Subject: Floor robot for our laser welding cells

We build enclosed laser welding cells for steel fabricators and sell them through regional dealers. We need our own six-axis floor-standing robot arm, supplied with a laser welding torch on its flange, and expect to sell 400 a year. Owners also take the torch off and carry clamping frames or grippers, so the arm is rated for 150 kg, with the load's centre 240 mm ahead of the flange.

The wrist centre must get 2.6 m out from the base's axis at any height from 0.4 to 1.8 m above the floor. The base should turn a full circle. We need at least 75 degrees a second on the three main axes and 90 on the wrist. The torch tip must come back to a taught point within 0.2 mm. If the power fails, the loaded arm must stay where it is.

These are fixed. The tool flange is to ISO 9409-1-160-6-M10. The floor has four pairs of M24 anchors on the diagonals, 538 mm from the centre, 140 mm apart in each pair. Our cabinet runs on 400 V three-phase and has six servo amplifiers: three give 23 A continuously and three give 8 A. The torch weighs 0.75 kg; its body is 32 x 46 mm and 156 mm long, with two M6 threads 48 mm apart in one side, and it trails a 30 mm hose.

The cells are full of fume, grinding dust and splashes, so we want IP65. Dealers install with a small crane: keep the arm under 1,600 kg. They also do the repairs, and must be able to change a motor without opening the wrist.

We have the shop and suppliers usual in machine building: machining, gear cutting, grinding and heat treatment, sheet metal and welding, foundries and forges, plastics and rubber moulders, electronics assembly, painting and plating.

The designer's answer:

**How long the arm must be**

I put the shoulder 350 mm out from the base's axis and 750 mm up. The hardest point, 2.6 m out and 1.8 m high, then lies √(2250² + 1050²) = 2,483 mm from the shoulder. A 1,250 mm link arm and a 1,100 mm forearm give 2,351 mm and miss it. I lengthen the forearm by 400 mm, which gives 2,751 mm and puts the wrist 2.89 m out at that height.

The same 400 mm on the link arm would raise the elbow from 2.0 to 2.4 m with that arm upright. A longer forearm loads the elbow more, but needs only a plain tubular extension and longer drive shafts. Cast in one piece, the arm housing would grow from 875 to 1,275 mm. I keep the extension separate and accept another bolted joint.

**Holding 150 kg at full stretch**

The load's centre lies 3.22 m from the shoulder, so the payload alone asks 150 × 9.81 × 3.22 = 4.7 kN m. With the arm's own weight I estimate 10.3 kN m. A 23 A motor gives about 36 N m. Through 208:1, after losses, that is 6.3 kN m, so the shoulder needs help.

A counterweight half a metre behind the axis would need about 800 kg to supply the missing 4.0 kN m, and break the mass limit. I use a hydropneumatic cylinder instead. Its 70 mm piston and 36 mm rod leave 2,831 mm²; at 122 bar it pulls about 34.5 kN. With the link arm level it acts on a 191 mm lever and takes off 6.6 kN m. By estimate, the motor never has to hold more than 5.0 kN m, loaded or empty.

The elbow has no such help. The payload asks 150 × 9.81 × 1.97 = 2.9 kN m there, and with the forearm about 4.5 kN m. Its reducer is rated 4.9 kN m. That narrow margin shapes everything ahead of the elbow.

**Joints that carry their own tilting load**

The three main axes use bought two-stage cycloidal reducers with angular contact main bearings. A gearbox without them would need a separate large bearing at each joint. At 3,000 rpm, 208:1 allows 86 degrees a second. Because the reducers take the tilting moment, the link arm can stand on one side only, and the elbow motor sits opposite it in the open.

At the elbow, three 20 mm spring pins on a 206 mm circle back up the screws. The 9 kN m peak puts 9,000 / (3 × 0.103) = 29 kN on each.

A fixed stop would prevent a full turn of the base. I let the column's lug push a loose block along a rod, 102 mm each way between ring buffers, which gives ±185 degrees.

**Keeping motors out of the wrist**

Three wrist motors weigh 14 kg each. At the wrist centre they would add 42 × 9.81 × 1.5 = 0.6 kN m at the elbow and take it past its rating. They go on the rear face of the arm housing, where they help to balance the forearm and a dealer can unbolt them.

Three concentric steel tubes carry the drives forward. The middle motor drives the innermost directly; toothed belts drive the other two. The inner tube, 20 x 13 mm, runs between bushes 918 mm apart. That gives a first whirling speed of about 3,400 rpm against the motor's 3,000, a margin still to be tested. A6 turns through two bevel pairs and a spur train, A5 through one bevel pair and a spur train; both trains lie in one cheek of the fork. Cycloidal reducers of 159, 159 and 89 to 1 finish the three drives. With the wrist bent, the payload asks 150 × 9.81 × 0.47 = 0.69 kN m of A4 or A5; they hold 1.45 and 1.35.

No cable enters the wrist.

**Iron below, light alloy above**

At 400 a year, sand casting suits the large hollow shapes. It asks for draft, core openings and 4 mm of stock on machined faces. Base and column are ductile iron, since their weight loads neither shoulder nor elbow. Link arm, arm housing, extension and the wrist's load-bearing castings are A356, heat-treated to T6. Each kilogram at the wrist costs the elbow 15 N m, and iron weighs 2.6 times as much.

The extension is 240 mm across with 12 mm walls. Its weakest section is the waist just ahead of the rear flange, 198 x 170 mm. Even the elbow's whole 9 kN m peak would cause only 26 MPa there.

Shafts and wrist spur gears are turned from 42CrMo4; main pinions are case-hardened 16MnCr5. Guards and small plates are laser-cut. The torch stands on a 30 mm square steel tube, welded to a foot and screwed to an aluminium adapter on the flange.

**Cables across three moving joints**

Each motor has one jacketed power and brake cable and one resolver cable. The bundle rolls in a loop on the base's deck behind a sheet guard, rises through the column, and runs in conduit up the link arm and over the elbow. A board in a box at the base reads all six resolvers. The torch's hose stays outside, so changing the tool leaves the harness alone.

**Building and repairing it**

The base gets its reducer, then the column. The link arm follows with the shoulder's and the elbow's reducers already on it, and then the arm housing. The wrist is built on the bench, where shims set the bevel gears, and slides on as a unit. Its three splines are 32, 26 and 20 mm long, so they enter one after another while the brakes are released. Belts are reached through capped ports. Each axis has a gauge cartridge for finding zero after a motor change. Oil rooms have plugs for filling and draining.

**Check against the brief**

- Payload: not shown yet. The elbow is tightest, by estimate 4.5 of 4.9 kN m, so the forearm's pieces must be summed before release and the finished forearm weighed. The column must also be thickened, as told below.
- Reach: met, 2.89 m at 1.8 m height and 3.06 m at 0.4 m, against 2.6 m.
- Full circle: met by the bare arm, ±185 degrees. Missed with the torch on, because its hose's slack limits A1 and A4 to A6. The hose needs a guided loop at the base, long enough for ±185 degrees; its length has to be worked out. The torch's collar and bracket also hold A5 to 105 degrees instead of 125.
- Speed: met, at least 84 degrees a second on the main axes, where 75 are asked, and 100 on the wrist, where 90 are.
- Return within 0.2 mm: to be tested. With 0.1 mm of play at each of A5's splines and at the tang at its reducer, the tip could stray 0.23 mm, too much unless the load holds the teeth to one side. So I allow each spline 0.05 mm and the tang 0.02. At the motor the gears then leave 0.014 rad, the two splines 0.009 and the tang 0.004, together 0.027. Through 160:1 and 738 mm that is 0.12 mm at the tip. A4's splines add 0.02 mm and A6's drive 0.02, which makes 0.16. The play of the gears' keys, which must still be added, and the lost motion inside the reducers aren't in this sum, so only the test can settle it.
- Power failure: met. Main brakes hold 60 × 208 = 12.5 kN m against 10.3; A5's holds 2.9 against 0.69 from the payload.
- Flange, anchors and torch: met. The flange has six M10 threads on a 160 mm circle and a 100 mm pilot; the pairs of anchor holes are centred 538 mm out, with the holes of each 140 mm apart; the torch's plate has two clearance holes for M6 screws, 48 mm apart.
- Amplifiers: met, at most 23 A and 7.3 A continuously, from amplifiers of 23 and 8 A.
- IP65: to be tested. The wrist motors' flanges have no O-ring; they and their screws, whose threads run through into the arm, are bedded in sealant, which is renewed whenever a motor is moved.
- Mass: not shown yet. A first sum of the pieces gives about 1,450 kg with the tool, which leaves 150 kg for the thicker column and a taller base. Both must be added to the sum, and the arm weighed.
- Motor change: met; all six are outside the wrist. Each takes its axis's brake with it, so the arm must first be secured against falling and, for the shoulder's motor, also against rising, as the counterbalance can lift the empty arm.
- Volume: 400 a year suits the processes chosen.

Three weak spots remain. I estimate 230 MPa in the column at peak torque, close to the yield of common ductile irons. A break would drop the arm, so the column must be thickened there to the usual margin, at some cost in mass. The cable loop at A1 flexes on about 60 mm where 135 is usual, and the conduit at the elbow on 88 instead of 190, so the cable set is a wearing part. Worn 400 V cores could make the arm live, so both bends must be laid out anew for the usual radii. The anchors bar a wider base, so the loop at A1 may need a taller one. The buffers take a slow overrun; after a crash at speed they and the base's stop rod must be renewed. Whether they stop the loaded arm from full speed isn't shown, and has to be worked out before release.

The model that follows still lacks the thicker column, the new cable bends and the guided loop for the torch's hose, and can't be released without them.

design.py (build123d, millimetres) builds the pieces and their assembly, and ends with product, the parts list, where each made piece names the folder of its shop programs. Its other words: bodies: what moves as one, the first standing still; joins: how the copies of a body hold; joints: a tree, each at 0 in the pose drawn; stops: copies that meet at the end of a range; loops: pins that close a linkage; couples: gears, screws, belts and cables; cables: drawn only; order: each copy with the way it comes from, and how far; show: about six seconds of the product at work; stands: false if it is held, hung or bolted down; mounted: what a wall, door or bench holds; yearly: how many are made in a year; spec: the ratings, loads, sizes and flows of such a product; drives: what moves each axis; tools: tool points with their payload; harnesses: wires and cables with their ends, holds and runs, cut to length. Part 1 of 5:

FILE: design.py
"""Six-axis heavy floor arm with a 400 mm arm extension, for 150 kg, carrying a laser welding torch.

Each link is drawn in its own frame: x runs along the link, y along its pitch axis (to the robot's left).
"""
import math
from collections import defaultdict, namedtuple
from functools import cache

from build123d import *


# ---------------------------------------------------------------- axes
SHOULDER_OUT, SHOULDER_UP, LINK_L, ELBOW_DROP = 350, 750, 1250, 55
EXTENSION_L, FLANGE_OUT = 400, 230
FOREARM_L = 1100 + EXTENSION_L
POSE = {"A1": 0, "A2": -76, "A3": 104, "A4": 60, "A5": 82, "A6": 0}  # A2 is -90 upright, A3 is 0 stretched
LIMITS = {"A1": (-185, 185), "A2": (-146, 0), "A3": (-119, 155), "A4": (-350, 350), "A5": (-125, 125), "A6": (-350, 350)}
# Zeroing: a probe presses a cartridge's pin onto the next link, and finds the bottom of a notch there. A1, A4 and A6 have theirs at 0.
# Each cartridge's seat and each notch's land is machined, so that the pin's gap holds to 0.3.
A2_ZERO, A3_ZERO, A5_ZERO, NOTCH_D, GAUGE_PIN_D, GAUGE_GAP = -90, 90, 90, 7, 4, 2  # the pin's spring lifts it this far clear
Cartridge = namedtuple("Cartridge", "reach spanner height")
SHORT_GAUGE, LONG_GAUGE = Cartridge(12, 13, 9), Cartridge(40, 17, 12)

# ---------------------------------------------------------------- fits, threads, keys
PX, NX, PY, NY, PZ, NZ = (1, 0, 0), (-1, 0, 0), (0, 1, 0), (0, -1, 0), (0, 0, 1), (0, 0, -1)
STOCK = 4  # machining stock on castings
EDGE_BREAK = 0.5  # the castings' cut edges are drawn square, and broken by this much on the mill
PILOT_PLAY, SLIP, PRESS, RUN, LEAD_IN = 0.06, 0.02, 0.025, 0.05, 0.5  # off a spigot, a keyed shaft, a bearing's seat (N7); a side in a bought unit; chamfer
LIGHT_PRESS, DOWEL_PRESS, KEY_PRESS = 0.015, 0.02, 0.04  # off a small bearing's seat (N6), a dowel's hole, a P9 keyseat
PULLEY_PRESS, PIN_PRESS = 0.06, 0.08  # on a pulley's seat (s6), a counterbalance pin (u6)
BUSH_OVER, RUBBER_OVER = 0.05, 0.3  # bushes, seals and caps are sold this much over their bores
PITCH = {3: 0.5, 4: 0.7, 5: 0.8, 6: 1, 8: 1.25, 10: 1.5, 12: 1.75, 16: 2, 20: 2.5, 32: 1.5, 63: 1.5}
CLEARANCE = {3: 3.4, 4: 4.5, 5: 5.5, 6: 6.6, 8: 9, 10: 11, 12: 13.5, 16: 17.5}
CAP_HEAD = {3: (5.5, 2.5), 4: (7, 3), 5: (8.5, 4), 6: (10, 5), 8: (13, 6), 10: (16, 8), 12: (18, 10), 16: (24, 14)}  # ISO 4762: head, socket
BUTTON_HEAD = {5: (9.5, 2.75, 3), 6: (10.5, 3.3, 4), 8: (14, 4.4, 5)}  # ISO 7380: head, its height, socket
Key = namedtuple("Key", "w h l depth")
SMALL_KEY, LARGE_KEY, MAIN_KEY = Key(5, 5, 16, 3), Key(8, 7, 32, 4), Key(10, 8, 40, 5)  # DIN 6885-1 A, for shafts of 15, 24 and 32
LOW_KEY, WIDE_KEY = Key(8, 5, 18, 3.1), Key(12, 6, 32, 3.9)  # DIN 6885-3 A, the low form for hollow shafts, of 25 and 40
SEAL_WASHER_D, SEAL_WASHER_T, WASHER_D, WASHER_T, SPOT_HOLE, SPOT_DEPTH, PLUG_L, GASKET_T = 27, 2.3, 20, 2, 12, 2, 10, 0.5
CIRCLIP = {15: (14.3, 1, 19), 25: (23.9, 1.2, 30), 35: (33, 1.5, 41), 50: (47, 2, 57), 60: (57, 2, 67)}  # DIN 471: groove, thickness, outside
BORE_CLIP = (32, 33.7, 1.2, 27)  # DIN 472: bore, groove, thickness, inside
CLOCK_PIN_D, CLOCK_PIN_L, CLOCK_PIN_IN = 8, 20, 12  # a dowel clocks each bolted flange between two zeroing gauges; its mate is a radial slot
RELIEF_W = 5  # a groove behind each blind keyway and spline frees the slotting tool's chip

# ---------------------------------------------------------------- motors and reducers, bought
Motor = namedtuple("Motor", "side corner body cap cap_side pilot circle screw shaft shaft_l rotor flange key")
MAIN_MOTOR = Motor(192, 250, 176, 226, 156, 180, 215, 12, 32, 50, 110, 14, MAIN_KEY)
WRIST_MOTOR = Motor(155, 196, 180, 228, 122, 130, 165, 10, 24, 50, 84, 12, LARGE_KEY)
MOTOR_KEY_IN, MOTOR_PILOT_L, MOTOR_SHOULDER, SOCKET_APART, SOCKET_UP, SOCKET_L = 2.5, 4, 5, 44, 24, 30
# Two-stage cycloidal reducers; z runs from the carrier's face toward the case's.
Cycloid = namedtuple("Cycloid", "module carrier pilot body flange flange_at length pins pin_d throw crank plate inner inner_at outer outer_n screw sunk")
MAIN_GEAR = Cycloid(1.5, 336, 6, 370, 476, 85, 135, 300, 10, 2, 36, 42, 300, [p + a for p in (60, 180, 300) for a in (-24, -12, 0, 12, 24)], 424, 24, 16, 17)
ELBOW_GEAR = Cycloid(1, 254, 15, 280, 336, 105, 140, 236, 8, 1.5, 32, 44, 150, [p + a for p in (60, 180, 300) for a in (-22, 0, 22)], 310, 20, 12, 13)
# Three spring pins carry A3's peak torque without the screws' friction; they have no play, and give to the scatter of their holes
ELBOW_PIN_D, ELBOW_PIN_L, ELBOW_PIN_OUT, ELBOW_PIN_WALL, ELBOW_PIN_CIRCLE, ELBOW_PIN_AT = 20, 35, 14, 4, 206, 60
JACK_CIRCLE = 104  # three M10 threads press the arm off those pins; taper plugs close them
PINION_Z, CRANK_Z, RING_PINS, CRANK_FACE, GEAR_PILOT_L = 18, 72, 52, 16, 6  # 208 to 1
MAIN_WALL, MOTOR_STAND = 35, 77  # from a carrier's face to its screws' washers, and to the motor's flange
WRIST_RATIO = {"A4": 159, "A5": 159, "A6": 89}

# ---------------------------------------------------------------- base
FOOT_FLAT, FOOT_DIAGONAL, FOOT_T, ANCHOR_OUT, ANCHOR_APART, ANCHOR_D = 522, 575, 36, 538, 140, 26
DECK_Z, DECK_T, BASE_WALL, PLATE_Z = 88, 14, 18, 310  # deck and wall
BASE_RIBS, BASE_RIB_AT, BASE_RIB_T, BASE_RIB_Z = 12, 25, 16, 6  # under the deck
A1_FACE = PLATE_Z + MAIN_GEAR.pilot
PEDESTAL_Z = A1_FACE - MAIN_GEAR.length
GUARD_R, GUARD_T, GUARD_Z, GUARD_H, GUARD_GAP, GUARD_ARC, GUARD_SCREWS, GUARD_SCREW_UP = 486, 2, 90, 178, 0.2, 156, (9, 55, 101, 147), 13
BACK_X, BACK_T, BACK_HALF, BACK_FOOT, BACK_TOP, BACK_CHEEK = -566, 22, 200, 14, 208, -456  # the wall that carries the boxes
STOP_X, STOP_Z, STOP_ROD_D, STOP_EAR, STOP_EAR_T, STOP_BLOCK, STOP_BLOCK_W = -532, 239, 35, 165, 35, 45, 55  # trailing stop
STOP_BUFFER_D, STOP_BUFFER_L, STOP_LUG_W, STOP_LUG_H, STOP_LUG_R = 60, 40, 60, 32, 550
BOX_L, BOX_W, BOX_H, BOX_WALL, BOX_Y, BOX_Z, BOX_PORT_Z, BOX_DRAFT, LID_T = 190, 170, 165, 6, 92, 50, 96, 8, 2  # walls and ports
LID_FOAM, LID_GAP, SPACER_D = 3, 2, 8  # spacers leave a lid's foam two thirds of its height
Gland = namedtuple("Gland", "thread spanner height bundle port")
GLANDS, GLAND_THREAD_L = {"Motor": Gland(63, 68, 40, 43, 86), "Data": Gland(32, 36, 31, 17, 50)}, 15
BOARD_L, BOARD_W, BOARD_T, BOARD_PITCH, BOARD_Z = 150, 120, 1.6, (60, 84), 16

# ---------------------------------------------------------------- column
PLATE_R, PLATE_T, PLATE_FLAT_R, PLATE_DROP, COLUMN_WALL, COLUMN_SIDE, COLUMN_BACK_R, HUB_R = 500, 25, 442, 38, 16, 358, 438, 270
COLUMN_FACE, COLUMN_BACK_IN = -37, COLUMN_BACK_R - 23
A2_FACE = COLUMN_FACE + MAIN_GEAR.pilot
COLUMN_LEG = [(368, 230), (374, 340), (405, 432), (478, 508)]  # x, z of the outline before the barrel
COLUMN_TAIL = [(72, 838), (-25, 734), (-145, 668), (-270, 628), (-395, 604), (-520, 590)]  # and behind it
COLUMN_ROWS = [(COLUMN_FACE - STOCK, 0, 12), (108, 0.5, 0), (258, 1, 8)]  # y, share of the slant, inset
COLUMN_EDGE_R, RECESS_ROWS = 40, [(COLUMN_FACE + COLUMN_WALL, 0, 243), (108, 0.5, 252), (222, 1, 240)]  # y, share of the slant, radius
TAIL_ROOM = [(350, 336), (362, 420, 80), (426, 492, 6), (356, 482), (300, 640), (90, 814), (-10, 708), (-136, 641), (-266, 601), (-440, 570), (-440, 336)]  # its nose cores out the crotch of leg and barrel
LEG_WEB_T, LEG_WEB_Y, LEG_WEB_TOP, HAUNCH_R, HAUNCH_Y = 20, 110, 575, 40, 55  # the leg's rear wall stands on the A1 ring, and runs out into it
TAIL_FOOT, TAIL_FOOT_Y = [(-290, 330), (-168, 330), (-168, 353), (-200, 385, 60), (-210, 470), (-290, 470, 30)], (-47, -15)  # so does the tail's inner wall
BRACKET_TOE = [(-90, 400, 200), (110, 335)]  # the counterbalance's bracket runs out into the plate
FEED_PAD, FEED_PAD_R, FEED_PAD_T = (130, 96, 12), 220, 52  # at the back of the recess, it leads metal from a riser to the thick wall round A2
MOUTH_SLANT = (0.25, 0.04)  # the recess's mouth falls back toward the front and the top
MOUTH = [(560, 760), (503, 893), (362, 959), (212, 868), (142, 690), (178, 572), (325, 540), (445, 560), (530, 644)]
WELL_R, WELL_FRONT, SLOT_W, SLOT_X, SLOT_Y, DOOR_Z = 215, 150, 76, -300, (-38, 150), 410
PORT_X, PORT_Z, PORT_D = 290, 402, 96  # the harness leaves under the barrel
# The robot is lifted folded (A2 -140, A3 155), by three slings from a spreader
EYES, EYE_THREAD = [(150, 214, 946), (10, -205, 372), (-330, 180, 626)], (20, 30)
BALANCER_Y, BALANCER_REAR, BALANCER_ARM, BALANCER_SEAT = -378, (-370, 750), 198, -335
BALANCER_BORE, BALANCER_ROD, BALANCER_ROOM, BALANCER_L, BALANCER_PISTON, BALANCER_EYE_W = 70, 36, (116, 408), 445, (400, 370), 40  # its stroke outlasts A2's buffer
A2_STOP_ANGLE, A2_STOP_R, A2_STOP_Y, A2_POST_T, LUG_T, STOP_GAP = 130, 270, -202, 56, 50, 3  # a lug is this far from its buffer at the end of the range
# The controller's limits brake the axes. The buffers behind them take a drive's push and a slow overrun; after a crash at speed, they and A1's stop rod are renewed.
BUFFERS = {"Shoulder buffer": (50, 40, 8, 16), "Elbow buffer": (60, 40, 10, 20), "Wrist buffer": (30, 15, 6, 10)}  # d, height, stud, its length

# ---------------------------------------------------------------- link arm
LINK_FACE, LINK_HEAD_FACE, LINK_HUB_R, LINK_WALL = A2_FACE - MAIN_GEAR.length, -225, 240, 20
LINK_ROWS = [  # x, y of the ridges, y of the back, half depth at the ridges and at the back
    (-120, -222, -488, 192, 160), (80, -225, -514, 202, 170), (280, -230, -526, 200, 170), (480, -234, -513, 193, 165),
    (680, -231, -486, 185, 156), (880, -232, -445, 176, 145), (1070, -242, -400, 165, 130), (1250, -248, -344, 152, 100)]
LINK_CROWN, RIDGE_R, BACK_R = 14, 24, 62
LINK_HEAD = [(168, -262), (156, -304), (116, -345), (60, -364), (0, -367)]  # r, y
LINK_FOOT_CUT = [(-300, BALANCER_SEAT), (-112, BALANCER_SEAT), (-58, -402), (72, -560), (-300, -560)]
LINK_WINDOW, LINK_PLUG_X, LINK_PLUG_D, LINK_CLAMP_AT = (1175, 230, 120), 742, 40, (170, -484, 0)
A3_STOP_ANGLE, A3_STOP_R, A3_STOP_Y, A3_LUG_R, A3_LUG_Y, A3_LUG_W = 62, 196, -189, 222, -162, 100  # the stop lug stands behind the head
A3_CLEAR_R = 174  # lug and post keep outside this, clear of the reducer's flange

# ---------------------------------------------------------------- arm housing and extension
A3_FACE, A3_MOTOR_Y, BARREL_R = LINK_HEAD_FACE + ELBOW_GEAR.length, 90, 158
ARM_REAR, ARM_FRONT, ARM_WALL, MOTOR_PITCH, BULKHEAD = -300, 575, 12, 165, (-232, -206)  # wall and bulkhead
ARM_ROWS = [  # x, half width, bottom, top, fullness
    (ARM_REAR - STOCK, 86, -304, 196, 7), (-195, 86, -296, 190, 6), (-85, 87, -272, 172, 4.5), (25, 93, -245, 155, 3.6), (135, 110, -222, 132, 3),
    (245, 128, -204, 108, 2.5), (355, 133, -192, 88, 2.2), (465, 129, -185, 76, 2), (ARM_FRONT + STOCK, 125, -180, 70, 2)]
ARM_PADS = [(-228, 204), (246, 164)]  # x, z of the pads for extra loads
ARM_PAD_POCKET, ARM_PAD_ROOF = (30, 102, 10), 26  # the tall front pad is cored out from inside, under its threads
ARM_CAP_AT, ARM_CAP_D = (424, 134, -38), 80
ARM_CLAMP_AT, ARM_CLAMP_TILT, SIDE_CLAMP_AT = (250, -158, 58), 16, (-165, 90, 112)
FOREARM_R, EXTENSION_FLANGE_R, EXTENSION_FLANGE_T, EXTENSION_WAIST, EXTENSION_CIRCLE, ARM_PILOT = 120, 126, 22, 99, 222, 190
EXTENSION_SCREWS = [q + a for q in (0, 90, 180, 270) for a in (16, 35.5, 54.5, 74)]
WRIST_PILOT, WRIST_CIRCLE, WRIST_PIN_R, SPIGOT_L = 116, 144, 104, 5

# ---------------------------------------------------------------- wrist; x from the wrist centre
WRIST_REAR, WRIST_SEAM = ARM_FRONT + EXTENSION_L - FOREARM_L, -380
A4_SEAT, A4_D, A4_CIRCLE, A4_OUT_D, A4_SEAL_D, FORK_CIRCLE, FORK_PILOT = -490, 200, 176, 210, 230, 192, 110  # the A4 reducer
FORK_REAR, FORK_FLANGE_T = WRIST_SEAM + 1, 22
FORK_SCREWS = [s * a for s in (1, -1) for a in (22, 41, 60, 78, 102, 119, 136)]
NECK = [(85, -345), (85, -305), (93, -265), (96, -200), (97, -150), (97, -90)]  # r, x
CHEEK_IN, CHEEK_OUT, CHEEK_R, GEAR_CHEEK_IN, GEAR_RIM, GEAR_COVER_OUT, GEAR_TAIL_R, GEAR_ROOM_R = 102, 152, 82, -97, -140, -188, 72, 54
CHEEK_BLEND, COVER_R, COVER_T, COVER_SCREWS = 28, 78, 11, [(x, z) for x in (-29, 29) for z in (-42, 42)]
SWING_R, SWING_FACE, SWING_BACK, NOSE_R, NOSE_FACE, SWING_LUG = 106, 75, -93, 92, 142, (66, 92)
GAUGE_BLOCK, GAUGE_BLOCK_X, GAUGE_BLOCK_SCREWS = (20, 56, 8), 123, [(0, -23), (0, 23)]
SWING_BARREL = [(SWING_R, 20), (101, -25), (88, -65), (66, SWING_BACK - STOCK)]  # r, y
A5_D, A5_SEAT, A5_FLANGE_T, A5_CIRCLE, A5_OUT_D, A5_OUT_CIRCLE = 164, 42, 15, 190, 132, 110
A5_SCREWS = [q + a for q in (0, 180) for a in (18, 34, 50, 66, 98, 130, 146, 162)]
A5_JACKS = (114, 294)  # threads for pressing the reducer off
A5_OUT_SCREWS = [q + a for q in (0, 180) for a in (-37.5, -12.5, 12.5, 37.5, 77.5, 102.5)]  # at 42 kN each, on washers, they hold 4100 N m by friction
A6_D, A6_SEAT, A6_FLANGE_T, A6_CIRCLE, A6_OUT_D, A6_OUT_CIRCLE, A6_FACE = 144, 130, 16, 165, 116, 78, 206
A5_BUFFER_AT, SWING_PAD, A5_STOP_GAP = 138, NOSE_R + 1, 0.5  # along the nose, and across it
A5_OVERRUN = 3.5  # degrees; the fork is cut back so far past the range, which leaves the buffer half its height to give
GEAR_COVER_ROWS = [(-STOCK, GEAR_TAIL_R, CHEEK_R), (10, 70.5, 78), (27, 65, 66), (40, 52, 52), (48, 35, 35)]  # height, radius at the tail and at A5
A4_CAP_X, A4_CAP_ANGLE, A4_CAP = -412, -9, (58, 88, 22)

# ---------------------------------------------------------------- wrist gearing; lengths count from the apex of a bevel pair
SPUR_M, SPUR_Z, SPUR_FACE, SPUR_L, BACKLASH = 2, 47, 14, 22, 0.16
SPUR_STEP = SPUR_M * SPUR_Z
A5_CROSS, A6_CROSS, IDLER_X = -3 * SPUR_STEP, -2 * SPUR_STEP, -SPUR_STEP
BEVEL_M, BEVEL_Z, BEVEL_FRONT, BEVEL_BACK, BEVEL_BACKLASH = 3, 20, 22, 42, 0.12
SHIM_T = 0.5  # each bevel gear is set for contact and backlash by its shim, chosen from 0.2 to 0.8 in steps of 0.05
A6_BEARING, A6_WEB, RING_SHIM = 48.5, (44, 63), (32, 22)  # the A6 input's bearing lies between two shim rings, a shoulder and a circlip
SHAFT_D, CORE_D, SHAFT_BORE, OUTER_D = 25, 15, 16, 40
SLEEVE_D, SLEEVE_SEAT, SLEEVE_END, SLEEVE_FLANGE_D, SLEEVE_CIRCLE = 65, 115, 121, 88, 77
A6_PLANE, A5_PLANE = SLEEVE_END + SPUR_L, SLEEVE_END + 42  # outer faces of the two spur trains
BEARINGS = {"6002": (15, 32, 9), "6005": (25, 47, 12), "61905": (25, 42, 9), "3912": (60, 85, 19), "61913": (65, 90, 13)}
BELT_PITCH, BELT_W, PULLEY_Z, PULLEY_D, PULLEY_L, STUB_D = 5, 15, 60, 94.35, 20, 60
BELT_SET = 3  # a belt's motor slides this far each way under its screws: inward to take the belt on, outward to tension it
PULLEY_X, KEEPER_D, KEEPER_T = {"A4": -261, "A5": -282}, 126, 3  # rear faces, in the arm housing
Tube = namedtuple("Tube", "d bore start end spline")  # the splines differ in length, so that the wrist's shafts enter one after another
TUBES = {"A4": Tube(46, 38, -126, 990, 32), "A5": Tube(34, 23, -52, 906, 26), "A6": Tube(20, 13, -15, 866, 20)}
SPLINE_M, SPLINE_NECK, SPLINE_PLAY, TUBE_FLOAT, TUBE_RELIEF_W, TUBE_GUIDE_D = 0.5, 10, 0.03, 0.8, 3, 49  # the splines are packed with grease

# ---------------------------------------------------------------- tool; the flange's face is ISO 9409-1-160-6-M10
FLANGE_D, FLANGE_REAR, FLANGE_CIRCLE, FLANGE_PILOT, ADAPTER_T = 200, 174, 160, 100, 16
COLLAR_X, COLLAR_T, COLLAR_R, COLLAR_EAR, COLLAR_GAP, COLLAR_EAR_T = 175, 15, 115, 136, 1.5, 14
BRACKET_T, BRACKET_L, BRACKET_HALF, BRACKET_WINDOWS, BRACKET_WINDOW_D, BRACKET_SCREWS = 5, 290, 40, (170, 243), 56, (58, 90, 122)
STRIP, STRIP_SCREWS, STRIP_TURN = (196, 40, 8), 130, 8
BAR_W, BAR_WALL, BAR_L, BAR_SCREWS = 30, 3, 290, (246, 274)
TORCH_PLATE, TORCH_PLATE_AT, TORCH_SCREWS = (88, 54, 8), (526, -6), (-22, 26)
TORCH_AT, TORCH_BODY, TORCH_TIP, GRIP_ROOT, GRIP_WAY, GRIP_L = (492, 39, -24), (156, 32, 46), 246, (62, -4, -22), (-0.3, -0.85, -0.4), 130
CONDUIT_D, BUNDLE_D, CLAMP_UP, CLAMP_W, CLAMP_SCREWS, TRUMPET_R = 54, 45.5, 42, 30, 92, 70


# ================================================================ frames and features
def at(point=(0, 0, 0), way=PZ, spin=0):
    """A frame at a point with its z along a way; its x lies along X, or along Y if the way does."""
    z = Vector(way).normalized()
    x = Vector(PY if abs(z.X) > 0.99 else PX)
    return Location(Plane(Vector(point), x - z * x.dot(z), z)) * Rot(0, 0, spin)


def point(frame, *p):
    return tuple(round(v, 4) for v in (frame * Pos(*p)).position)


def heading(frame, way=PZ):
    return tuple(round(v, 7) for v in (frame * Pos(*way)).position - frame.position)


def polar(r, angle):
    return r * math.cos(math.radians(angle)), r * math.sin(math.radians(angle))


def circle_of(d, angles, first=0):
    """Points on a pitch circle: at the angles given, or so many evenly spaced."""
    return [polar(d / 2, first + a) for a in ([360 * k / angles for k in range(angles)] if isinstance(angles, int) else angles)]


def corners(w, h):
    return [(x * w / 2, y * h / 2) for x, y in ((1, 1), (-1, 1), (-1, -1), (1, -1))]


HERE, ALONG_X, ALONG_Y, FLIP = Location(), at(way=PX), at(way=PY), Rot(180, 0, 0)
SIDE_VIEW = Location(Plane.XZ)  # sketches in x and z; its own z runs along -y


def outline(points):
    """A flat face through corners (x, y), or (x, y, radius) where it is rounded."""
    face = Face(Wire.make_polygon([(p[0], p[1], 0) for p in points]))
    for x, y, radius in [p for p in points if len(p) > 2]:
        face = face.fillet_2d(radius, [face.vertices().sort_by_distance((x, y, 0))[0]])
    return face


def disc(d, x=0, y=0):
    return Face(Wire.make_circle(d / 2, Plane((x, y, 0))))


def rounded(w, h, r):
    return outline([(*p, r) for p in corners(w, h)])


def stadium(x0, r0, x1, r1):
    """Two circles on the x axis and their common tangents."""
    a = math.degrees(math.acos((r0 - r1) / (x1 - x0)))
    p, q = [[Vector(x, 0) + Vector(*polar(r, s * a)) for s in (1, -1)] for x, r in ((x0, r0), (x1, r1))]
    return Face(Wire([Edge.make_three_point_arc(p[0], (x0 - r0, 0), p[1]), Edge.make_line(p[1], q[1]), Edge.make_three_point_arc(q[1], (x1 + r1, 0), q[0]), Edge.make_line(q[0], p[0])]))


def pad(faces, z0, z1, frame=HERE, mode=Mode.ADD):
    """Extrudes one sketch face or several between two heights of a frame."""
    extrude([frame * Pos(0, 0, z0) * f for f in (faces if isinstance(faces, list) else [faces])], z1 - z0, dir=Plane(frame).z_dir, mode=mode)


def turned(points, frame=HERE, mode=Mode.ADD):
    """Revolves a half section of (r, z) corners about a frame's z; a list among them is a smooth curve."""
    runs = [[(r, 0, z) for r, z in (p if isinstance(p, list) else [p])] for p in points]
    edges = [Edge.make_spline([Vector(p) for p in run]) for run in runs if len(run) > 1]
    edges += [Edge.make_line(a[-1], b[0]) for a, b in zip(runs, runs[1:] + runs[:1]) if a[-1] != b[0]]
    revolve(frame * Face(Wire(edges)), Axis.Z.located(frame), mode=mode)


def tube(d, bore, z0, z1, frame=HERE, mode=Mode.ADD):
    turned([(bore / 2, z0), (d / 2, z0), (d / 2, z1), (bore / 2, z1)], frame, mode)


# Machined features. The tool comes from +z of the frame.
Seat = namedtuple("Seat", "frame d inner height fit lead", defaults=(0, STOCK + 1, "", LEAD_IN))  # a round floor, cleared to 1 over its mouth; fit: "bore" or "spigot"
Holes = namedtuple("Holes", "frame points d depth kind above", defaults=("drill", 0))  # kind: drill, tap, ream, flat or notch; above: cleared over the frame
Flat = namedtuple("Flat", "frame w h height", defaults=(STOCK + 1,))  # an open face, w by h about the frame
Keyseat = namedtuple("Keyseat", "frame w l depth")  # a round-ended slot along the frame's x


def machine(features):
    """Takes the machined features out of the part that is being built."""
    def round_tool(section, frame):
        return frame * Solid.revolve(Face(Wire.make_polygon([(r, 0, z) for r, z in section])), 360, Axis.Z)

    tools = []
    for f in features:
        if isinstance(f, Seat):
            inner, outer = [[(d / 2, 0), *[(d / 2, f.height - 1 - f.lead), (d / 2 + flare, f.height - 1)] * bool(flare), (d / 2 + flare, f.height)]
                            for d, flare in ((f.inner, -f.lead * (f.fit == "spigot")), (f.d, f.lead * (f.fit == "bore")))]
            tools.append(round_tool(outer + inner[::-1], f.frame))
        elif isinstance(f, Flat):
            tools.append(f.frame * Solid.extrude(outline(corners(f.w, f.h)), (0, 0, f.height)))
        elif isinstance(f, Keyseat):
            tools.append(f.frame * Solid.extrude(stadium((f.w - f.l) / 2, f.w / 2, (f.l - f.w) / 2, f.w / 2), (0, 0, -f.depth)))
        else:
            r, section = f.d / 2, [(0, f.above), (f.d / 2, f.above), (f.d / 2, -f.depth)]
            if f.kind == "tap":  # the core hole runs on three pitches
                r -= PITCH[f.d] / 2
                section += [(r, -f.depth), (r, -f.depth - 3 * PITCH[f.d])]
            section.append((0, section[-1][1] - r * {"tap": 0.36, "drill": 0.36, "notch": 0.6}.get(f.kind, 0)))
            tools += [round_tool(section, f.frame * Pos(*p)) for p in f.points]
    add(tools, mode=Mode.SUBTRACT)


def bolt_holes(frame, points, size, grip, sunk=0, washer=0):
    """Clearance holes under screw heads or washers that bear on the frame's plane, counterbored or spot-faced from so far above."""
    return [Holes(frame, points, CLEARANCE[size], grip + 1)] + [Holes(frame, points, max(CAP_HEAD[size][0] + 2, washer + 1), 0, "flat", sunk)] * bool(sunk)


def motor_seat(frame, motor, wall, height=STOCK + 1, play=0):
    return [Seat(frame, motor.corner + 8, motor.pilot - 12, height), Seat(frame * Pos(0, 0, -wall), motor.pilot + play, motor.pilot - 24, wall + 1, "bore"),
            Holes(frame, circle_of(motor.circle, 4, 45), motor.screw, 2 * motor.screw + 2, "tap")]


def casting(skin, room, features):
    with BuildPart() as part:
        add(skin)
        add(room, mode=Mode.SUBTRACT)
        machine(features)
    return part.part


BASE = Rot(0, 0, -90)
COLUMN = BASE * Rot(0, 0, POSE["A1"])
LINK = COLUMN * Pos(SHOULDER_OUT, 0, SHOULDER_UP) * Rot(0, POSE["A2"], 0)
ARM = LINK * Pos(LINK_L, 0, 0) * Rot(0, POSE["A3"], 0)
WRIST = ARM * Pos(FOREARM_L, 0, -ELBOW_DROP)
FORK = WRIST * Rot(POSE["A4"], 0, 0)
SWING = FORK * Rot(0, POSE["A5"], 0)
TOOL = SWING * Rot(POSE["A6"], 0, 0)
CLAMP_HOLES = [(-CLAMP_SCREWS / 2, 0), (CLAMP_SCREWS / 2, 0)]  # a clamp's conduit runs along its y


def clamp_pad(frame, depth):
    pad(rounded(CLAMP_SCREWS + 26, CLAMP_W + 6, 10), -depth, 0, frame)


def case_points(gear):
    return circle_of(gear.outer, gear.outer_n, 180 / gear.outer_n)


def carrier_points(gear):
    return circle_of(gear.inner, gear.inner_at)


def plug_hole(frame, depth, sunk=3):
    """An M10 port for an oil plug."""
    return [Holes(frame, [(0, 0)], 20, 0, "flat", sunk), Holes(frame, [(0, 0)], 10, PLUG_L + 3, "tap"), Holes(frame, [(0, 0)], 8.5, depth)]


def spot_faces(frame, points):
    """Seats for washers on a flange's back, cut by a small disc that goes in through the screws' holes."""
    return Holes(frame, points, WASHER_D + 0.5, 0, "flat", SPOT_DEPTH + 2)


def clock_hole(frame):
    """The tight hole of a clocking dowel."""
    return Holes(frame, [(0, 0)], CLOCK_PIN_D - DOWEL_PRESS, CLOCK_PIN_IN + 0.5, "ream")


def clock_slot(frame):
    """Its mate, long toward the pilot's axis."""
    return Keyseat(frame, CLOCK_PIN_D, CLOCK_PIN_D + 1, CLOCK_PIN_L - CLOCK_PIN_IN + 1)


def side_face(frame, near, far):
    """A small face that no tool reaches squarely: an end mill along the frame's x cuts it with its side, between two places on that axis."""
    return Keyseat(frame * at((near, 0, 11), PX if near > far else NX), 22, 56, abs(near - far))


def gauge_hole(frame, wall=0, sunk=0):
    """The seat of a zeroing cartridge, and the way for its pin through a thick wall."""
    return [Holes(frame, [(0, 0)], 8, 13, "tap")] + [Holes(frame, [(0, 0)], GAUGE_PIN_D + 1, wall)] * bool(wall) + [Holes(frame, [(0, 0)], 22 if wall else 16, 0, "flat", sunk)] * bool(sunk)


def notch(gauge, cartridge):
    """The V that a cartridge's pin finds; gauge is the cartridge's seat as the notched link sees it at the axis's zero."""
    return Holes(gauge * Pos(0, 0, -cartridge.reach - GAUGE_GAP), [(0, 0)], NOTCH_D, 0.5, "notch", 1)


# ================================================================ base
A1_GEAR = at((0, 0, A1_FACE), NZ)
BACK = at((BACK_X, 0, BOX_Z + BOX_PORT_Z), NX)
BOX_SCREWS = corners(100, 70)
BASE_CLAMP = Rot(0, 0, -128) * Pos(390, 0, DECK_Z + 6)
STOP_ROD = at((STOP_X, 0, STOP_Z), PY)
ANCHORS = [point(Rot(0, 0, a), ANCHOR_OUT, s * ANCHOR_APART / 2, 0)[:2] for a in (45, 135, 225, 315) for s in (-1, 1)]
GUARD_STARTS = (GUARD_GAP, -GUARD_GAP - GUARD_ARC)
GUARD_SEATS = [at((*polar(GUARD_R, start + a), GUARD_Z + GUARD_SCREW_UP), (*polar(1, start + a), 0)) for start in GUARD_STARTS for a in GUARD_SCREWS]
BASE_PLUG = Rot(0, 0, 45) * at((MAIN_GEAR.flange / 2 + 2.5, 0, PEDESTAL_Z - 13), PX)  # the sump drains sideways, behind the guard
A1_GAUGE = Rot(0, 0, 158.5) * Pos(GUARD_R, 0, PLATE_Z)  # in the column's rim, over a post at the guard's end
A1_NOTCH = notch(A1_GAUGE, LONG_GAUGE)
EARTH_STUDS = [at((-345, -150, DECK_Z - 1)), at((BACK_CHEEK - 22, 11 - BACK_HALF, BACK_TOP))]  # for the socket's earth wire and the cabinet's bonding strap


@cache
def base_skin():
    side = FOOT_DIAGONAL * math.sqrt(2) - FOOT_FLAT
    foot = [(*point(Rot(0, 0, a), FOOT_FLAT, s * side, 0)[:2], 60) for a in (0, 90, 180, 270) for s in (-1, 1)]
    r, top = MAIN_GEAR.flange / 2, GUARD_Z + 2 * GUARD_SCREW_UP
    with BuildPart() as skin:
        extrude(Pos(0, 0, -STOCK) * outline(foot), FOOT_T + STOCK, dir=PZ, taper=6)
        fillet(skin.edges().group_by(Axis.Z)[-1], 9)
        turned([(0, 10), (GUARD_R + 30, 10), (GUARD_R + 28, FOOT_T + 6), (GUARD_R + 10, GUARD_Z - 1), (GUARD_R - 0.1, GUARD_Z - 1), (GUARD_R - 0.7, top),
                [(GUARD_R - 12, top), (GUARD_R - 22, top - 14), (GUARD_R - 38, DECK_Z + 4), (GUARD_R - 58, DECK_Z)],  # the harness rolls in this cove
                (r + 14, DECK_Z), (r + 5, DECK_Z + 10), (r + 2, PEDESTAL_Z + STOCK), (0, PEDESTAL_Z + STOCK)])
        wall = [(BACK_X - STOCK, BACK_HALF, 8), (BACK_X - STOCK, -BACK_HALF, 8), (BACK_CHEEK, -BACK_HALF, 6), (BACK_CHEEK, 18 - BACK_HALF, 6), (BACK_X + BACK_T, 30 - BACK_HALF, 10),
                (BACK_X + BACK_T, BACK_HALF - 30, 10), (BACK_CHEEK, BACK_HALF - 18, 6), (BACK_CHEEK, BACK_HALF, 6)]
        pad(outline(wall), BACK_FOOT, BACK_TOP + STOCK)
        for z0, z1 in ((BACK_FOOT, FOOT_T + 2), (BACK_TOP - 18, BACK_TOP + STOCK)):
            pad(outline(corners(STOP_BUFFER_D + 4, 2 * BACK_HALF - 20)), z0, z1, Pos(STOP_X, 0, 0))
        clamp_pad(BASE_CLAMP, 12)
        pad(disc(24), GUARD_Z - A1_NOTCH.frame.position.Z - 10, STOCK, A1_NOTCH.frame)
        ear = outline([(30, 40), (30, -28, 14), (-30, -28, 14), (-30, 40)])
        for z in (STOP_EAR, -STOP_EAR - STOP_EAR_T):
            pad(ear, z, z + STOP_EAR_T, STOP_ROD)
    return skin.part


@cache
def base_room():
    r, under = MAIN_GEAR.flange / 2 - BASE_WALL, DECK_Z - DECK_T
    with BuildPart() as room:
        turned([(0, -STOCK - 1), (GUARD_R + 4, -STOCK - 1), (GUARD_R - 4, under - 24), (GUARD_R - 24, under), (r + 8, under), (r, under + 10), (r - 4, PEDESTAL_Z - 48), (r - 26, PEDESTAL_Z - 46), (r - 44, PEDESTAL_Z - 32), (0, PEDESTAL_Z - 32)])
        tube(2 * (r + BASE_WALL), 2 * r, BASE_RIB_Z, under + 10, mode=Mode.SUBTRACT)  # the pedestal's wall runs on under the deck, and ribs tie it to the foot
        rib = Pos((r + GUARD_R) / 2 + 8, 0) * outline(corners(GUARD_R - r, BASE_RIB_T))
        pad([Rot(0, 0, BASE_RIB_AT + 360 * k / BASE_RIBS) * rib for k in range(BASE_RIBS)], BASE_RIB_Z, DECK_Z, mode=Mode.SUBTRACT)
        turned([(0, PEDESTAL_Z - 12), (MAIN_GEAR.body / 2 - 9, PEDESTAL_Z - 12), (MAIN_GEAR.body / 2 - STOCK, PEDESTAL_Z + STOCK + 1), (0, PEDESTAL_Z + STOCK + 1)])  # oil sump
        pad([disc(gland.port, s * BOX_Y) for gland, s in zip(GLANDS.values(), (-1, 1))], -BACK_T - 1, STOCK + 1, BACK)
    return room.part


BASE_DRAINS = Holes(at((0, 0, DECK_Z)), circle_of(700, BASE_RIBS, BASE_RIB_AT - 180 / BASE_RIBS), 9, DECK_T + 1)
BACK_FLANK = Flat(at((BACK_X, 0, (BACK_FOOT + BACK_TOP) / 2), NX), 2 * BACK_HALF + 30, BACK_TOP - BACK_FOOT + 10)
BASE_CUTS = [
    Seat(at(way=NZ), 2 * FOOT_DIAGONAL + 70, 2 * GUARD_R - 10),
    Seat(at((0, 0, PEDESTAL_Z)), MAIN_GEAR.flange + 14, MAIN_GEAR.body - 20), Seat(at((0, 0, PEDESTAL_Z - GEAR_PILOT_L - 1)), MAIN_GEAR.body, MAIN_GEAR.body - 24, 8, "bore"),
    Flat(at((STOP_X, 0, BACK_TOP)), 80, 2 * STOP_EAR),
    Holes(at((0, 0, PEDESTAL_Z)), case_points(MAIN_GEAR), 16, 36, "tap"),
    Holes(at((0, 0, FOOT_T - 2)), ANCHORS, 48, 0, "flat", 4), Holes(at(way=NZ), ANCHORS, ANCHOR_D, FOOT_T + 1, "flat"),
    BASE_DRAINS, BACK_FLANK, Holes(BACK, [(s * BOX_Y + x, y) for s in (-1, 1) for x, y in BOX_SCREWS], 6, 14, "tap"),
    Holes(STOP_ROD * Pos(0, 0, STOP_EAR + STOP_EAR_T), [(0, 0)], STOP_ROD_D, 2 * (STOP_EAR + STOP_EAR_T) + 1),
    Holes(BASE_CLAMP, CLAMP_HOLES, 8, DECK_T + 10, "tap"), *[Holes(seat, [(0, 0)], 6, 12, "tap") for seat in GUARD_SEATS], *plug_hole(BASE_PLUG, 90)[1:], Seat(A1_NOTCH.frame, 32), A1_NOTCH,
    *[cut for seat in EARTH_STUDS for cut in (Holes(seat, [(0, 0)], 20, 0, "flat", 5), Holes(seat, [(0, 0)], 6, 11, "tap"))]]


def make_base():
    return casting(base_skin(), base_room(), BASE_CUTS)


# ================================================================ column
SHOULDER = Pos(SHOULDER_OUT, 0, SHOULDER_UP)
A2_GEAR = SHOULDER * at((0, A2_FACE, 0), NY)
A2_POST = SHOULDER * Rot(0, A2_STOP_ANGLE, 0) * Pos(A2_STOP_R, A2_STOP_Y, 0)
A2_BUFFERS = [A2_POST * at((0, 0, s * A2_POST_T / 2), (0, 0, s)) for s in (1, -1)]
REAR_PIN = at((BALANCER_REAR[0], BALANCER_SEAT, BALANCER_REAR[1]), NY)
PIN_D, PIN_SEAT, PIN_THREAD = 50, 80, 35  # a counterbalance pin is pressed in, and a screw through it draws its collar onto the boss
UNDER_CLAMP, PLATE_CLAMP = Rot(0, 0, -138) * at((292, 0, PLATE_Z - 14), NZ, -38), at((PORT_X + 22, -150, PORT_Z - CLAMP_UP), PZ, 12)
DOOR = at((-COLUMN_BACK_R - 1, 0, DOOR_Z - 36), NX)
DOOR_SCREWS = corners(SLOT_W + 30, 32)
COLUMN_PORTS = [gear * FLIP * Rot(0, 0, a) for gear, a in ((A1_GEAR, 105), (A2_GEAR, -105), (A2_GEAR, 105))]
COLUMN_PLUGS = [port * Pos(132, 0, MAIN_WALL - 1) for port in COLUMN_PORTS]
OIL_POCKETS = [Seat(port * Pos(121, 0) * FLIP * Pos(0, 0, -4), 34) for port in COLUMN_PORTS]  # from each plug to a crank gear's recess in the carrier
RATING_PAD = SHOULDER * Pos(-20, 50, HUB_R + 4)
A2_GAUGE = SHOULDER * Rot(0, A2_STOP_ANGLE, 0) * at((LINK_HUB_R + 3 + GAUGE_GAP + LONG_GAUGE.reach, A2_STOP_Y - 42, 0), PX)  # in an ear on the buffers' post
COLUMN_GAUGES = [*gauge_hole(A1_GAUGE, LONG_GAUGE.reach), *gauge_hole(A2_GAUGE, LONG_GAUGE.reach)]
A1_GAUGE_SEAT, EYE_SEATS = Holes(A1_GAUGE, [(0, 0)], 22, 0, "flat", 12), [Seat(at(p), 56, 0, 12) for p in EYES]
COLUMN_SKIRT = [(298, 274, 24), (130, 322, 46), (-60, 342, 52), (-215, 346, 22)]  # x, y and breadth of the flare at the foot of the side wall
TIE_BOSS = at((-190, 330, 662))  # for a cable tie's mount
BARREL_THREADS = [Holes(at(p, way), [(0, 0)], 16, 10, "tap", 3) for p, way in (((507, 186, 963), (0.6, 0.25, 0.75)), ((544, 202, 897), (0.4, 0.9, 0.2)))]  # for a hose holder
COLUMN_FIXING = Holes(at((0, 0, PLATE_Z + PLATE_T)), circle_of(860, (-100, -75, -50, -25, 58, 72, 86, 100)), 9, PLATE_T)  # for the milling fixture


def leaning(x, z, y, slant=1):
    return Vector(x, y - slant * (MOUTH_SLANT[0] * (x - SHOULDER_OUT) + MOUTH_SLANT[1] * (z - SHOULDER_UP)), z)


def well(wall=0):
    r = WELL_R + wall
    return (disc(2 * r) - Pos(WELL_FRONT + wall + r, 0) * outline(corners(2 * r, 2 * r))).face()


def column_section(y, slant, inset):
    """The column's side outline, set in by an amount, on a plane that leans with the mouth."""
    line = [Vector(*p) for p in COLUMN_LEG] + [Vector(SHOULDER_OUT, SHOULDER_UP) + Vector(*polar(HUB_R, a)) for a in range(-40, 136, 25)] + [Vector(*p) for p in COLUMN_TAIL]
    ways = [(b - p).normalized() + (p - a).normalized() for a, p, b in zip([line[0] * 2 - line[1]] + line, line, line[1:] + [line[-1] * 2 - line[-2]])]
    line = [p + Vector(-w.Y, w.X).normalized() * inset for p, w in zip(line, ways)]
    line.append(Vector(line[-1].X, line[0].Y))
    line = [leaning(p.X, p.Y, y, slant) for p in line]
    return Face(Wire([Edge.make_spline(line[:-1], parameters=list(range(len(line) - 1))), Edge.make_line(line[-2], line[-1]), Edge.make_line(line[-1], line[0])]))


def column_plan(inset):
    r, side = COLUMN_BACK_R - inset, COLUMN_SIDE - inset
    x = -math.sqrt(r * r - side * side)
    face = Face(Wire([Edge.make_three_point_arc((x, side), (-r, 0), (x, -side)), *Wire.make_polygon([(x, -side), (700, -side), (700, side), (x, side)], close=False).edges()]))
    return face.fillet_2d(45 - inset, face.vertices().sort_by(Axis.X)[:2])


@cache
def column_skin():
    top, rim, (px, pz) = PLATE_Z + PLATE_T, PLATE_Z - PLATE_DROP, BALANCER_REAR
    with BuildPart() as back:  # the rear wall runs on to the counterbalance's bracket
        tube(2 * COLUMN_BACK_R - 4, 2 * COLUMN_BACK_IN, top - 10, 700)
        pad(outline([(0, 0), (0, 592), (-130, 598, 200), (-315, 690), (-315, 0)]), -500, -200, ALONG_X, Mode.INTERSECT)
    with BuildPart() as skin:
        loft([column_section(*row) for row in COLUMN_ROWS])
        fillet(skin.faces().sort_by(Axis.Y)[-1].edges().sort_by(SortBy.LENGTH)[-1], COLUMN_EDGE_R)
        pad(column_plan(0), PLATE_Z + 10, 1100, mode=Mode.INTERSECT)
        turned([(0, PLATE_Z - STOCK), (190, PLATE_Z - STOCK), (200, PLATE_Z + 2), (PLATE_FLAT_R - 6, PLATE_Z + 2), (PLATE_R - 14, rim), (PLATE_R, rim),
                [(PLATE_R - 1, rim + 15), (PLATE_R - 8, rim + 29), (PLATE_FLAT_R + 18, top - 7), (PLATE_FLAT_R, top)], (0, top)])
        add(back.part)
        pad(outline([(128, top - 5), (128, 610, 25), (-60, 668, 60), (-150, 630), (-150, top - 5)]), -COLUMN_SIDE + 14, -300, SIDE_VIEW)  # pad for a fork lift pocket
        pad(outline([(-290, top - 5), (-296, 520, 90), (px - 74, pz + 6, 50), (px + 8, pz + 88, 50), *BRACKET_TOE, (BRACKET_TOE[-1][0], top - 5)]), 287, 327, SIDE_VIEW)  # counterbalance bracket
        turned([(0, STOCK), (52, STOCK), (52, -PIN_SEAT), (18, -PIN_SEAT - PIN_THREAD - 20), (0, -PIN_SEAT - PIN_THREAD - 20)], REAR_PIN)
        post = [point(A2_POST, x, 0, s * A2_POST_T / 2)[::2] for x, s in ((30, 1), (-25, 1), (-25, -1), (70, -1))]
        pad(outline([(205, top - 5), *[(*p, 3) for p in post], (50, top - 5)]), -A2_STOP_Y - 25, -A2_STOP_Y + 25, SIDE_VIEW)
        pad(rounded(44, 28, 8), 4 - LONG_GAUGE.reach, STOCK, A2_GAUGE * Pos(7, 0))
        pad(disc(26), -28, STOCK, A1_GAUGE)
        loft([ALONG_X * Pos(0, 0, x) * outline([(y, top - 12), (y + 16 + breadth, top - 12), (y + 16 + breadth, top - 1), (y, top + 40 + breadth / 4)]) for x, y, breadth in COLUMN_SKIRT])
        pad(rounded(24, 24, 8), -26, 0, TIE_BOSS)
        pad(rounded(110, 130, 20), -18, STOCK, RATING_PAD)
        eye_bosses(Mode.ADD)
        column_webs(Mode.ADD)
        pad(rounded(SLOT_W + 56, DOOR_Z - PLATE_Z - 4, 6), -22, 0, DOOR)
        pad(rounded(70, STOP_LUG_W, 6), rim + 2, rim + 2 + STOP_LUG_H, Pos(STOP_LUG_R - 35, 0, 0))  # meets the trailing stop
        clamp_pad(UNDER_CLAMP, 22)
        clamp_pad(PLATE_CLAMP, 30)
        for gear in (A1_GEAR, A2_GEAR):
            motor_boss(gear, Mode.ADD)
    return skin.part


def eye_bosses(mode):
    for p in EYES:
        turned([(0, -52), (31, -52), (24, STOCK), (0, STOCK)], at(p), mode)


def column_webs(mode):
    """They lead the loads of leg and tail into the ring under the A1 carrier's screws."""
    foot, ring, front, toe = PLATE_Z + 10, A1_FACE + MAIN_WALL + 2, WELL_FRONT + LEG_WEB_T, WELL_FRONT - HAUNCH_R - 10
    pad(outline([(WELL_FRONT, foot), (front, foot), (front, LEG_WEB_TOP), (WELL_FRONT, LEG_WEB_TOP)]), -LEG_WEB_Y, -COLUMN_FACE - COLUMN_WALL, SIDE_VIEW, mode)
    haunch = [(front, foot), (front, ring + 2 * HAUNCH_R), (WELL_FRONT, ring + 2 * HAUNCH_R), (WELL_FRONT, ring, HAUNCH_R), (toe, ring), (toe, foot)]
    pad(outline(haunch), -HAUNCH_Y, STOCK - COLUMN_FACE, SIDE_VIEW, mode)
    pad(outline(TAIL_FOOT), -TAIL_FOOT_Y[1], -TAIL_FOOT_Y[0], SIDE_VIEW, mode)


def motor_boss(gear, mode):
    """The thick wall under a carrier's screws, and the ring on it that carries the motor."""
    turned([(0, 2), (196, 2), (178, MAIN_WALL + 2), (0, MAIN_WALL + 2)], gear * FLIP, mode)
    pad(motor_outline(MAIN_MOTOR.side + 14, MAIN_MOTOR.corner + 2), MAIN_WALL, MOTOR_STAND + STOCK, gear * FLIP, mode)


def motor_outline(side, corner):
    """A square with its corners cut off."""
    cut = corner / math.sqrt(2) - side / 2
    return outline([(*point(Rot(0, 0, a), side / 2, s * cut, 0)[:2], 5) for a in (0, 90, 180, 270) for s in (-1, 1)])

@cache
def column_room():
    floor = PLATE_Z + PLATE_T + 1
    inside = COLUMN_ROWS[-1][0] - COLUMN_WALL - 6
    with BuildPart() as recess:
        loft([Face(Wire([Edge.make_spline([leaning(SHOULDER_OUT + x, SHOULDER_UP + z, y, slant) for x, z in circle_of(2 * r, 12, 180)], periodic=True, parameters=list(range(13)))])) for y, slant, r in RECESS_ROWS])
        pad(well(COLUMN_WALL), 400, 1100, mode=Mode.SUBTRACT)
        pad(rounded(*FEED_PAD), -FEED_PAD_T, 0, Pos(SHOULDER_OUT, COLUMN_FACE, SHOULDER_UP + FEED_PAD_R) * SIDE_VIEW, Mode.SUBTRACT)
        extrude(Face(Wire([Edge.make_spline([leaning(*p, inside - 30) for p in MOUTH], periodic=True)])), 90, dir=PY)
    with BuildPart() as room:
        pad(outline(TAIL_ROOM), -COLUMN_SIDE, -COLUMN_FACE - COLUMN_WALL, SIDE_VIEW)
        pad(column_plan(COLUMN_WALL), floor - 1, 1100, mode=Mode.INTERSECT)
        extrude(Face(Wire.make_polygon([leaning(x, z + 600, inside) for x, z in corners(1200, 800)])), 300, dir=PY, mode=Mode.SUBTRACT)
        pad(disc(2 * HUB_R - 4), -100, 400, SHOULDER * ALONG_Y, Mode.SUBTRACT)
        pad(well(), floor, 1100)
        column_webs(Mode.SUBTRACT)
        loft([ALONG_X * Pos(y + breadth / 2, floor, x - math.copysign(COLUMN_WALL, x)) * outline([(-60, 2), (-2, 2), (-2, 7), (-60, 54)]) for x, y, breadth in COLUMN_SKIRT])  # the flare is hollow between its end walls
        pad(rounded(110, 120, 40), 430, 570, Pos(245, 190, 0))  # the A2 motor's cables rise into the recess
        add(recess.part)
        pad(disc(PORT_D, PORT_X, PORT_Z), -20, 60, SIDE_VIEW)
        pad(disc(PIN_D - 2 * STOCK), 1 - PIN_SEAT, STOCK + 1, REAR_PIN)
        for gear in (A1_GEAR, A2_GEAR):
            motor_boss(gear, Mode.SUBTRACT)
        eye_bosses(Mode.SUBTRACT)
        for gear in (A1_GEAR, A2_GEAR):
            pad(disc(MAIN_MOTOR.pilot - 2 * STOCK), -MAIN_GEAR.pilot - STOCK - 1, MOTOR_STAND + STOCK + 1, gear * FLIP)
            pad(disc(MAIN_GEAR.carrier - 2 * STOCK), -MAIN_GEAR.pilot - STOCK - 1, -STOCK, gear * FLIP)
        (y0, y1), half = SLOT_Y, SLOT_W / 2  # the harness slides in from the rim
        pad(outline([(-PLATE_R - 5, -half), (SLOT_X - half, -half, 15), (SLOT_X - half, y0 - 70, 30), (SLOT_X + half, y0 - 70, 30), (SLOT_X + half, y1, 30), (SLOT_X - half, y1, 30), (SLOT_X - half, half, 15), (-PLATE_R - 5, half)]), PLATE_Z - PLATE_DROP - 1, DOOR_Z)
        pad(outline([(-COLUMN_BACK_IN, 0), (-COLUMN_BACK_IN, COLUMN_FACE - STOCK - 2), (SLOT_X, COLUMN_FACE - STOCK - 2), (SLOT_X, 0)]), floor - 1, DOOR_Z)  # its way passes right through the inner wall
    return room.part


def pin_seat(frame, boss):
    return [Seat(frame, boss + 8), Holes(frame, [(0, 0)], PIN_D, PIN_SEAT + 3, "ream"), Holes(frame * Pos(0, 0, -PIN_SEAT - 3), [(0, 0)], 16, PIN_THREAD, "tap")]


def carrier_seat(gear):
    """Pilot, screws and motor seat of a main reducer on the column."""
    return [Seat(gear, MAIN_GEAR.carrier, MAIN_MOTOR.pilot - 12, MAIN_GEAR.pilot + 1, "bore"), *motor_seat(gear * FLIP * Pos(0, 0, MOTOR_STAND), MAIN_MOTOR, 8),
            *bolt_holes(gear * FLIP * Pos(0, 0, MAIN_WALL), carrier_points(MAIN_GEAR), 16, MAIN_WALL + MAIN_GEAR.pilot + STOCK, 3, SEAL_WASHER_D)]


COLUMN_CUTS = [
    Seat(A1_GEAR * Pos(0, 0, MAIN_GEAR.pilot), 404, MAIN_MOTOR.pilot - 12), Seat(A2_GEAR * Pos(0, 0, MAIN_GEAR.pilot), MAIN_GEAR.flange + 10, MAIN_MOTOR.pilot - 12),
    *carrier_seat(A1_GEAR), *carrier_seat(A2_GEAR), *pin_seat(REAR_PIN, 104),
    Holes(at((0, COLUMN_SIDE - 14, 495), PY), [(96, s * 105) for s in (-1, 1)], 16, 16, "tap"), Holes(at((0, COLUMN_SIDE, 495), PY), [(-88, -105), (-88, 105), (-205, -85)], 16, 20, "tap"),
    *EYE_SEATS, *[Holes(at(p), [(0, 0)], EYE_THREAD[0], EYE_THREAD[1] + 4, "tap") for p in EYES], Holes(DOOR, DOOR_SCREWS, 6, 12, "tap"), *[Holes(seat, [(0, 0)], 8, 19, "tap", 1) for seat in A2_BUFFERS],
    *[Holes(clamp, CLAMP_HOLES, 8, 16, "tap") for clamp in (UNDER_CLAMP, PLATE_CLAMP)], *[cut for plug in COLUMN_PLUGS for cut in plug_hole(plug, MAIN_WALL, 4)], *OIL_POCKETS,
    *COLUMN_GAUGES, A1_GAUGE_SEAT, side_face(A2_GAUGE, -18, 12), Holes(TIE_BOSS, [(0, 0)], 6, 10, "tap"), *BARREL_THREADS, Flat(RATING_PAD, 120, 140), COLUMN_FIXING]


def make_column():
    return casting(column_skin(), column_room(), COLUMN_CUTS)


# ================================================================ link arm
LINK_HUB, LINK_TOP = at((0, LINK_FACE, 0), PY, -POSE["A2"]), at((LINK_L, LINK_HEAD_FACE, 0), PY, POSE["A3"])  # clocked to the reducers' cases
HEEL_PIN = at((0, BALANCER_SEAT, BALANCER_ARM), NY)
LINK_PLUG, LINK_CLAMP = at((LINK_PLUG_X, -220, 0), PY), at(LINK_CLAMP_AT, PY, 90)
A2_NOTCH = notch((SHOULDER * Rot(0, A2_ZERO, 0)).inverse() * A2_GAUGE, LONG_GAUGE)
LINK_EARTH = LINK_CLAMP * Pos(CLAMP_SCREWS / 2 + 28, 0)  # clamp and stud are reached through the open foot
ELBOW_PLUGS = [at((LINK_L + x, -258, 0), NY) for x in (-120, 16)]  # drain and level of the A3 oil, on spot-faced bosses, reached through the window
LINE_GUIDE = at((480, -520, 0), NY, 90)
LINK_EAR = Pos(LINK_L, 0, 0) * Rot(0, -19, 0) * at((204, -244, 0), PX)  # a pointer for setting A3 near its zero
A2_LUGS = [Rot(0, A2_STOP_ANGLE - limit, 0) * Pos(A2_STOP_R, A2_STOP_Y, side * (A2_POST_T / 2 + BUFFERS["Shoulder buffer"][1] + STOP_GAP + LUG_T / 2)) for limit, side in zip(LIMITS["A2"], (-1, 1))]


def link_section(x, ridge, back, half, back_half, wall=0):
    """A box with a crowned belly and back, sharp ridges toward the arm and round corners away from it."""
    ridge, back, half, back_half = ridge - wall, back + wall, half - wall, back_half - wall
    lobes = [(ridge, -half), (ridge + LINK_CROWN, 0), (ridge, half), ((ridge + back + LINK_CROWN) / 2, (half + back_half) / 2 + (ridge - back) / 45), (back + LINK_CROWN, back_half), (back, 0)]
    lobes += [(y, -z) for y, z in lobes[4:1:-1]]
    face = Face(Wire([Edge.make_three_point_arc(*lobes[k:k + 3]) for k in (0, 2, 4, 6)]))
    face = face.fillet_2d(max(RIDGE_R - wall, 10), face.vertices().sort_by(Axis.X)[2:])
    face = face.fillet_2d(min(BACK_R - wall, (ridge - back) / 3), face.vertices().sort_by(Axis.X)[:2])
    return ALONG_X * Pos(0, 0, x) * face


@cache
def link_skin():
    face, head, half = LINK_FACE + STOCK, LINK_HEAD_FACE + STOCK, A3_LUG_W / 2
    with BuildPart() as stop:  # the A3 lug; its flanks run out into the head
        side = [(A3_LUG_R + 5, half), (170, half, 24), (120, half + 52)]
        pad(outline(side + [(x, -z, *r) for x, z, *r in side[::-1]]), -A3_LUG_Y - 5, 320, Pos(LINK_L, 0, 0) * Rot(0, -A3_STOP_ANGLE, 0) * SIDE_VIEW)
        crown = [(148, -304), (A3_LUG_R, -244, 30), (A3_LUG_R, A3_LUG_Y, 18), (A3_CLEAR_R, A3_LUG_Y, 3), (A3_CLEAR_R, head - 2), (148, head - 2)]
        revolve(Pos(LINK_L, 0, 0) * outline(crown), Axis((LINK_L, 0, 0), PY), mode=Mode.INTERSECT)
    with BuildPart() as skin:
        loft([link_section(*row) for row in LINK_ROWS])
        pad(outline([(x, y + 6) for x, y in LINK_FOOT_CUT]), -300, 300, mode=Mode.SUBTRACT)
        pad(outline([(-300, 112), (84, 112, 50), (84, 300), (-300, 300)]), -BALANCER_SEAT - 6, 600, SIDE_VIEW, Mode.SUBTRACT)  # room for the rod eye
        turned([(0, face), (LINK_HUB_R, face), [(LINK_HUB_R, BALANCER_SEAT + 40), (LINK_HUB_R - 6, BALANCER_SEAT + 14), (LINK_HUB_R - 28, BALANCER_SEAT + 4)], (0, BALANCER_SEAT + 4)], ALONG_Y)
        loft([ALONG_Y * Pos(x, 0, y) * disc(2 * r) for x, y, r in ((4, -180, 232), (26, -196, 222), (72, -211, 206), (165, -226, 176), (190, -240, 168))])  # the hub flares into the belly
        turned([(0, head), (LINK_HEAD[0][0], head), LINK_HEAD[:-1], LINK_HEAD[-1]], Pos(LINK_L, 0, 0) * ALONG_Y)
        pad(disc(80), -30, STOCK, HEEL_PIN)
        for lug in A2_LUGS:
            pad(outline([(-66, 28), (20, 24, 12), (20, -24, 12), (-66, -38)]), -LUG_T / 2, LUG_T / 2, lug)
        add(stop.part)
        turned([(0, -42), (18, -42), [(13, -10), (9, -3), (0, 0)]], LINK_EAR)
        extrude(A2_NOTCH.frame * Pos(0, 0, STOCK) * FLIP * rounded(18, 24, 5), 12, taper=-10)
        pad(rounded(76, 34, 12), -20, 0, LINE_GUIDE)
    return skin.part
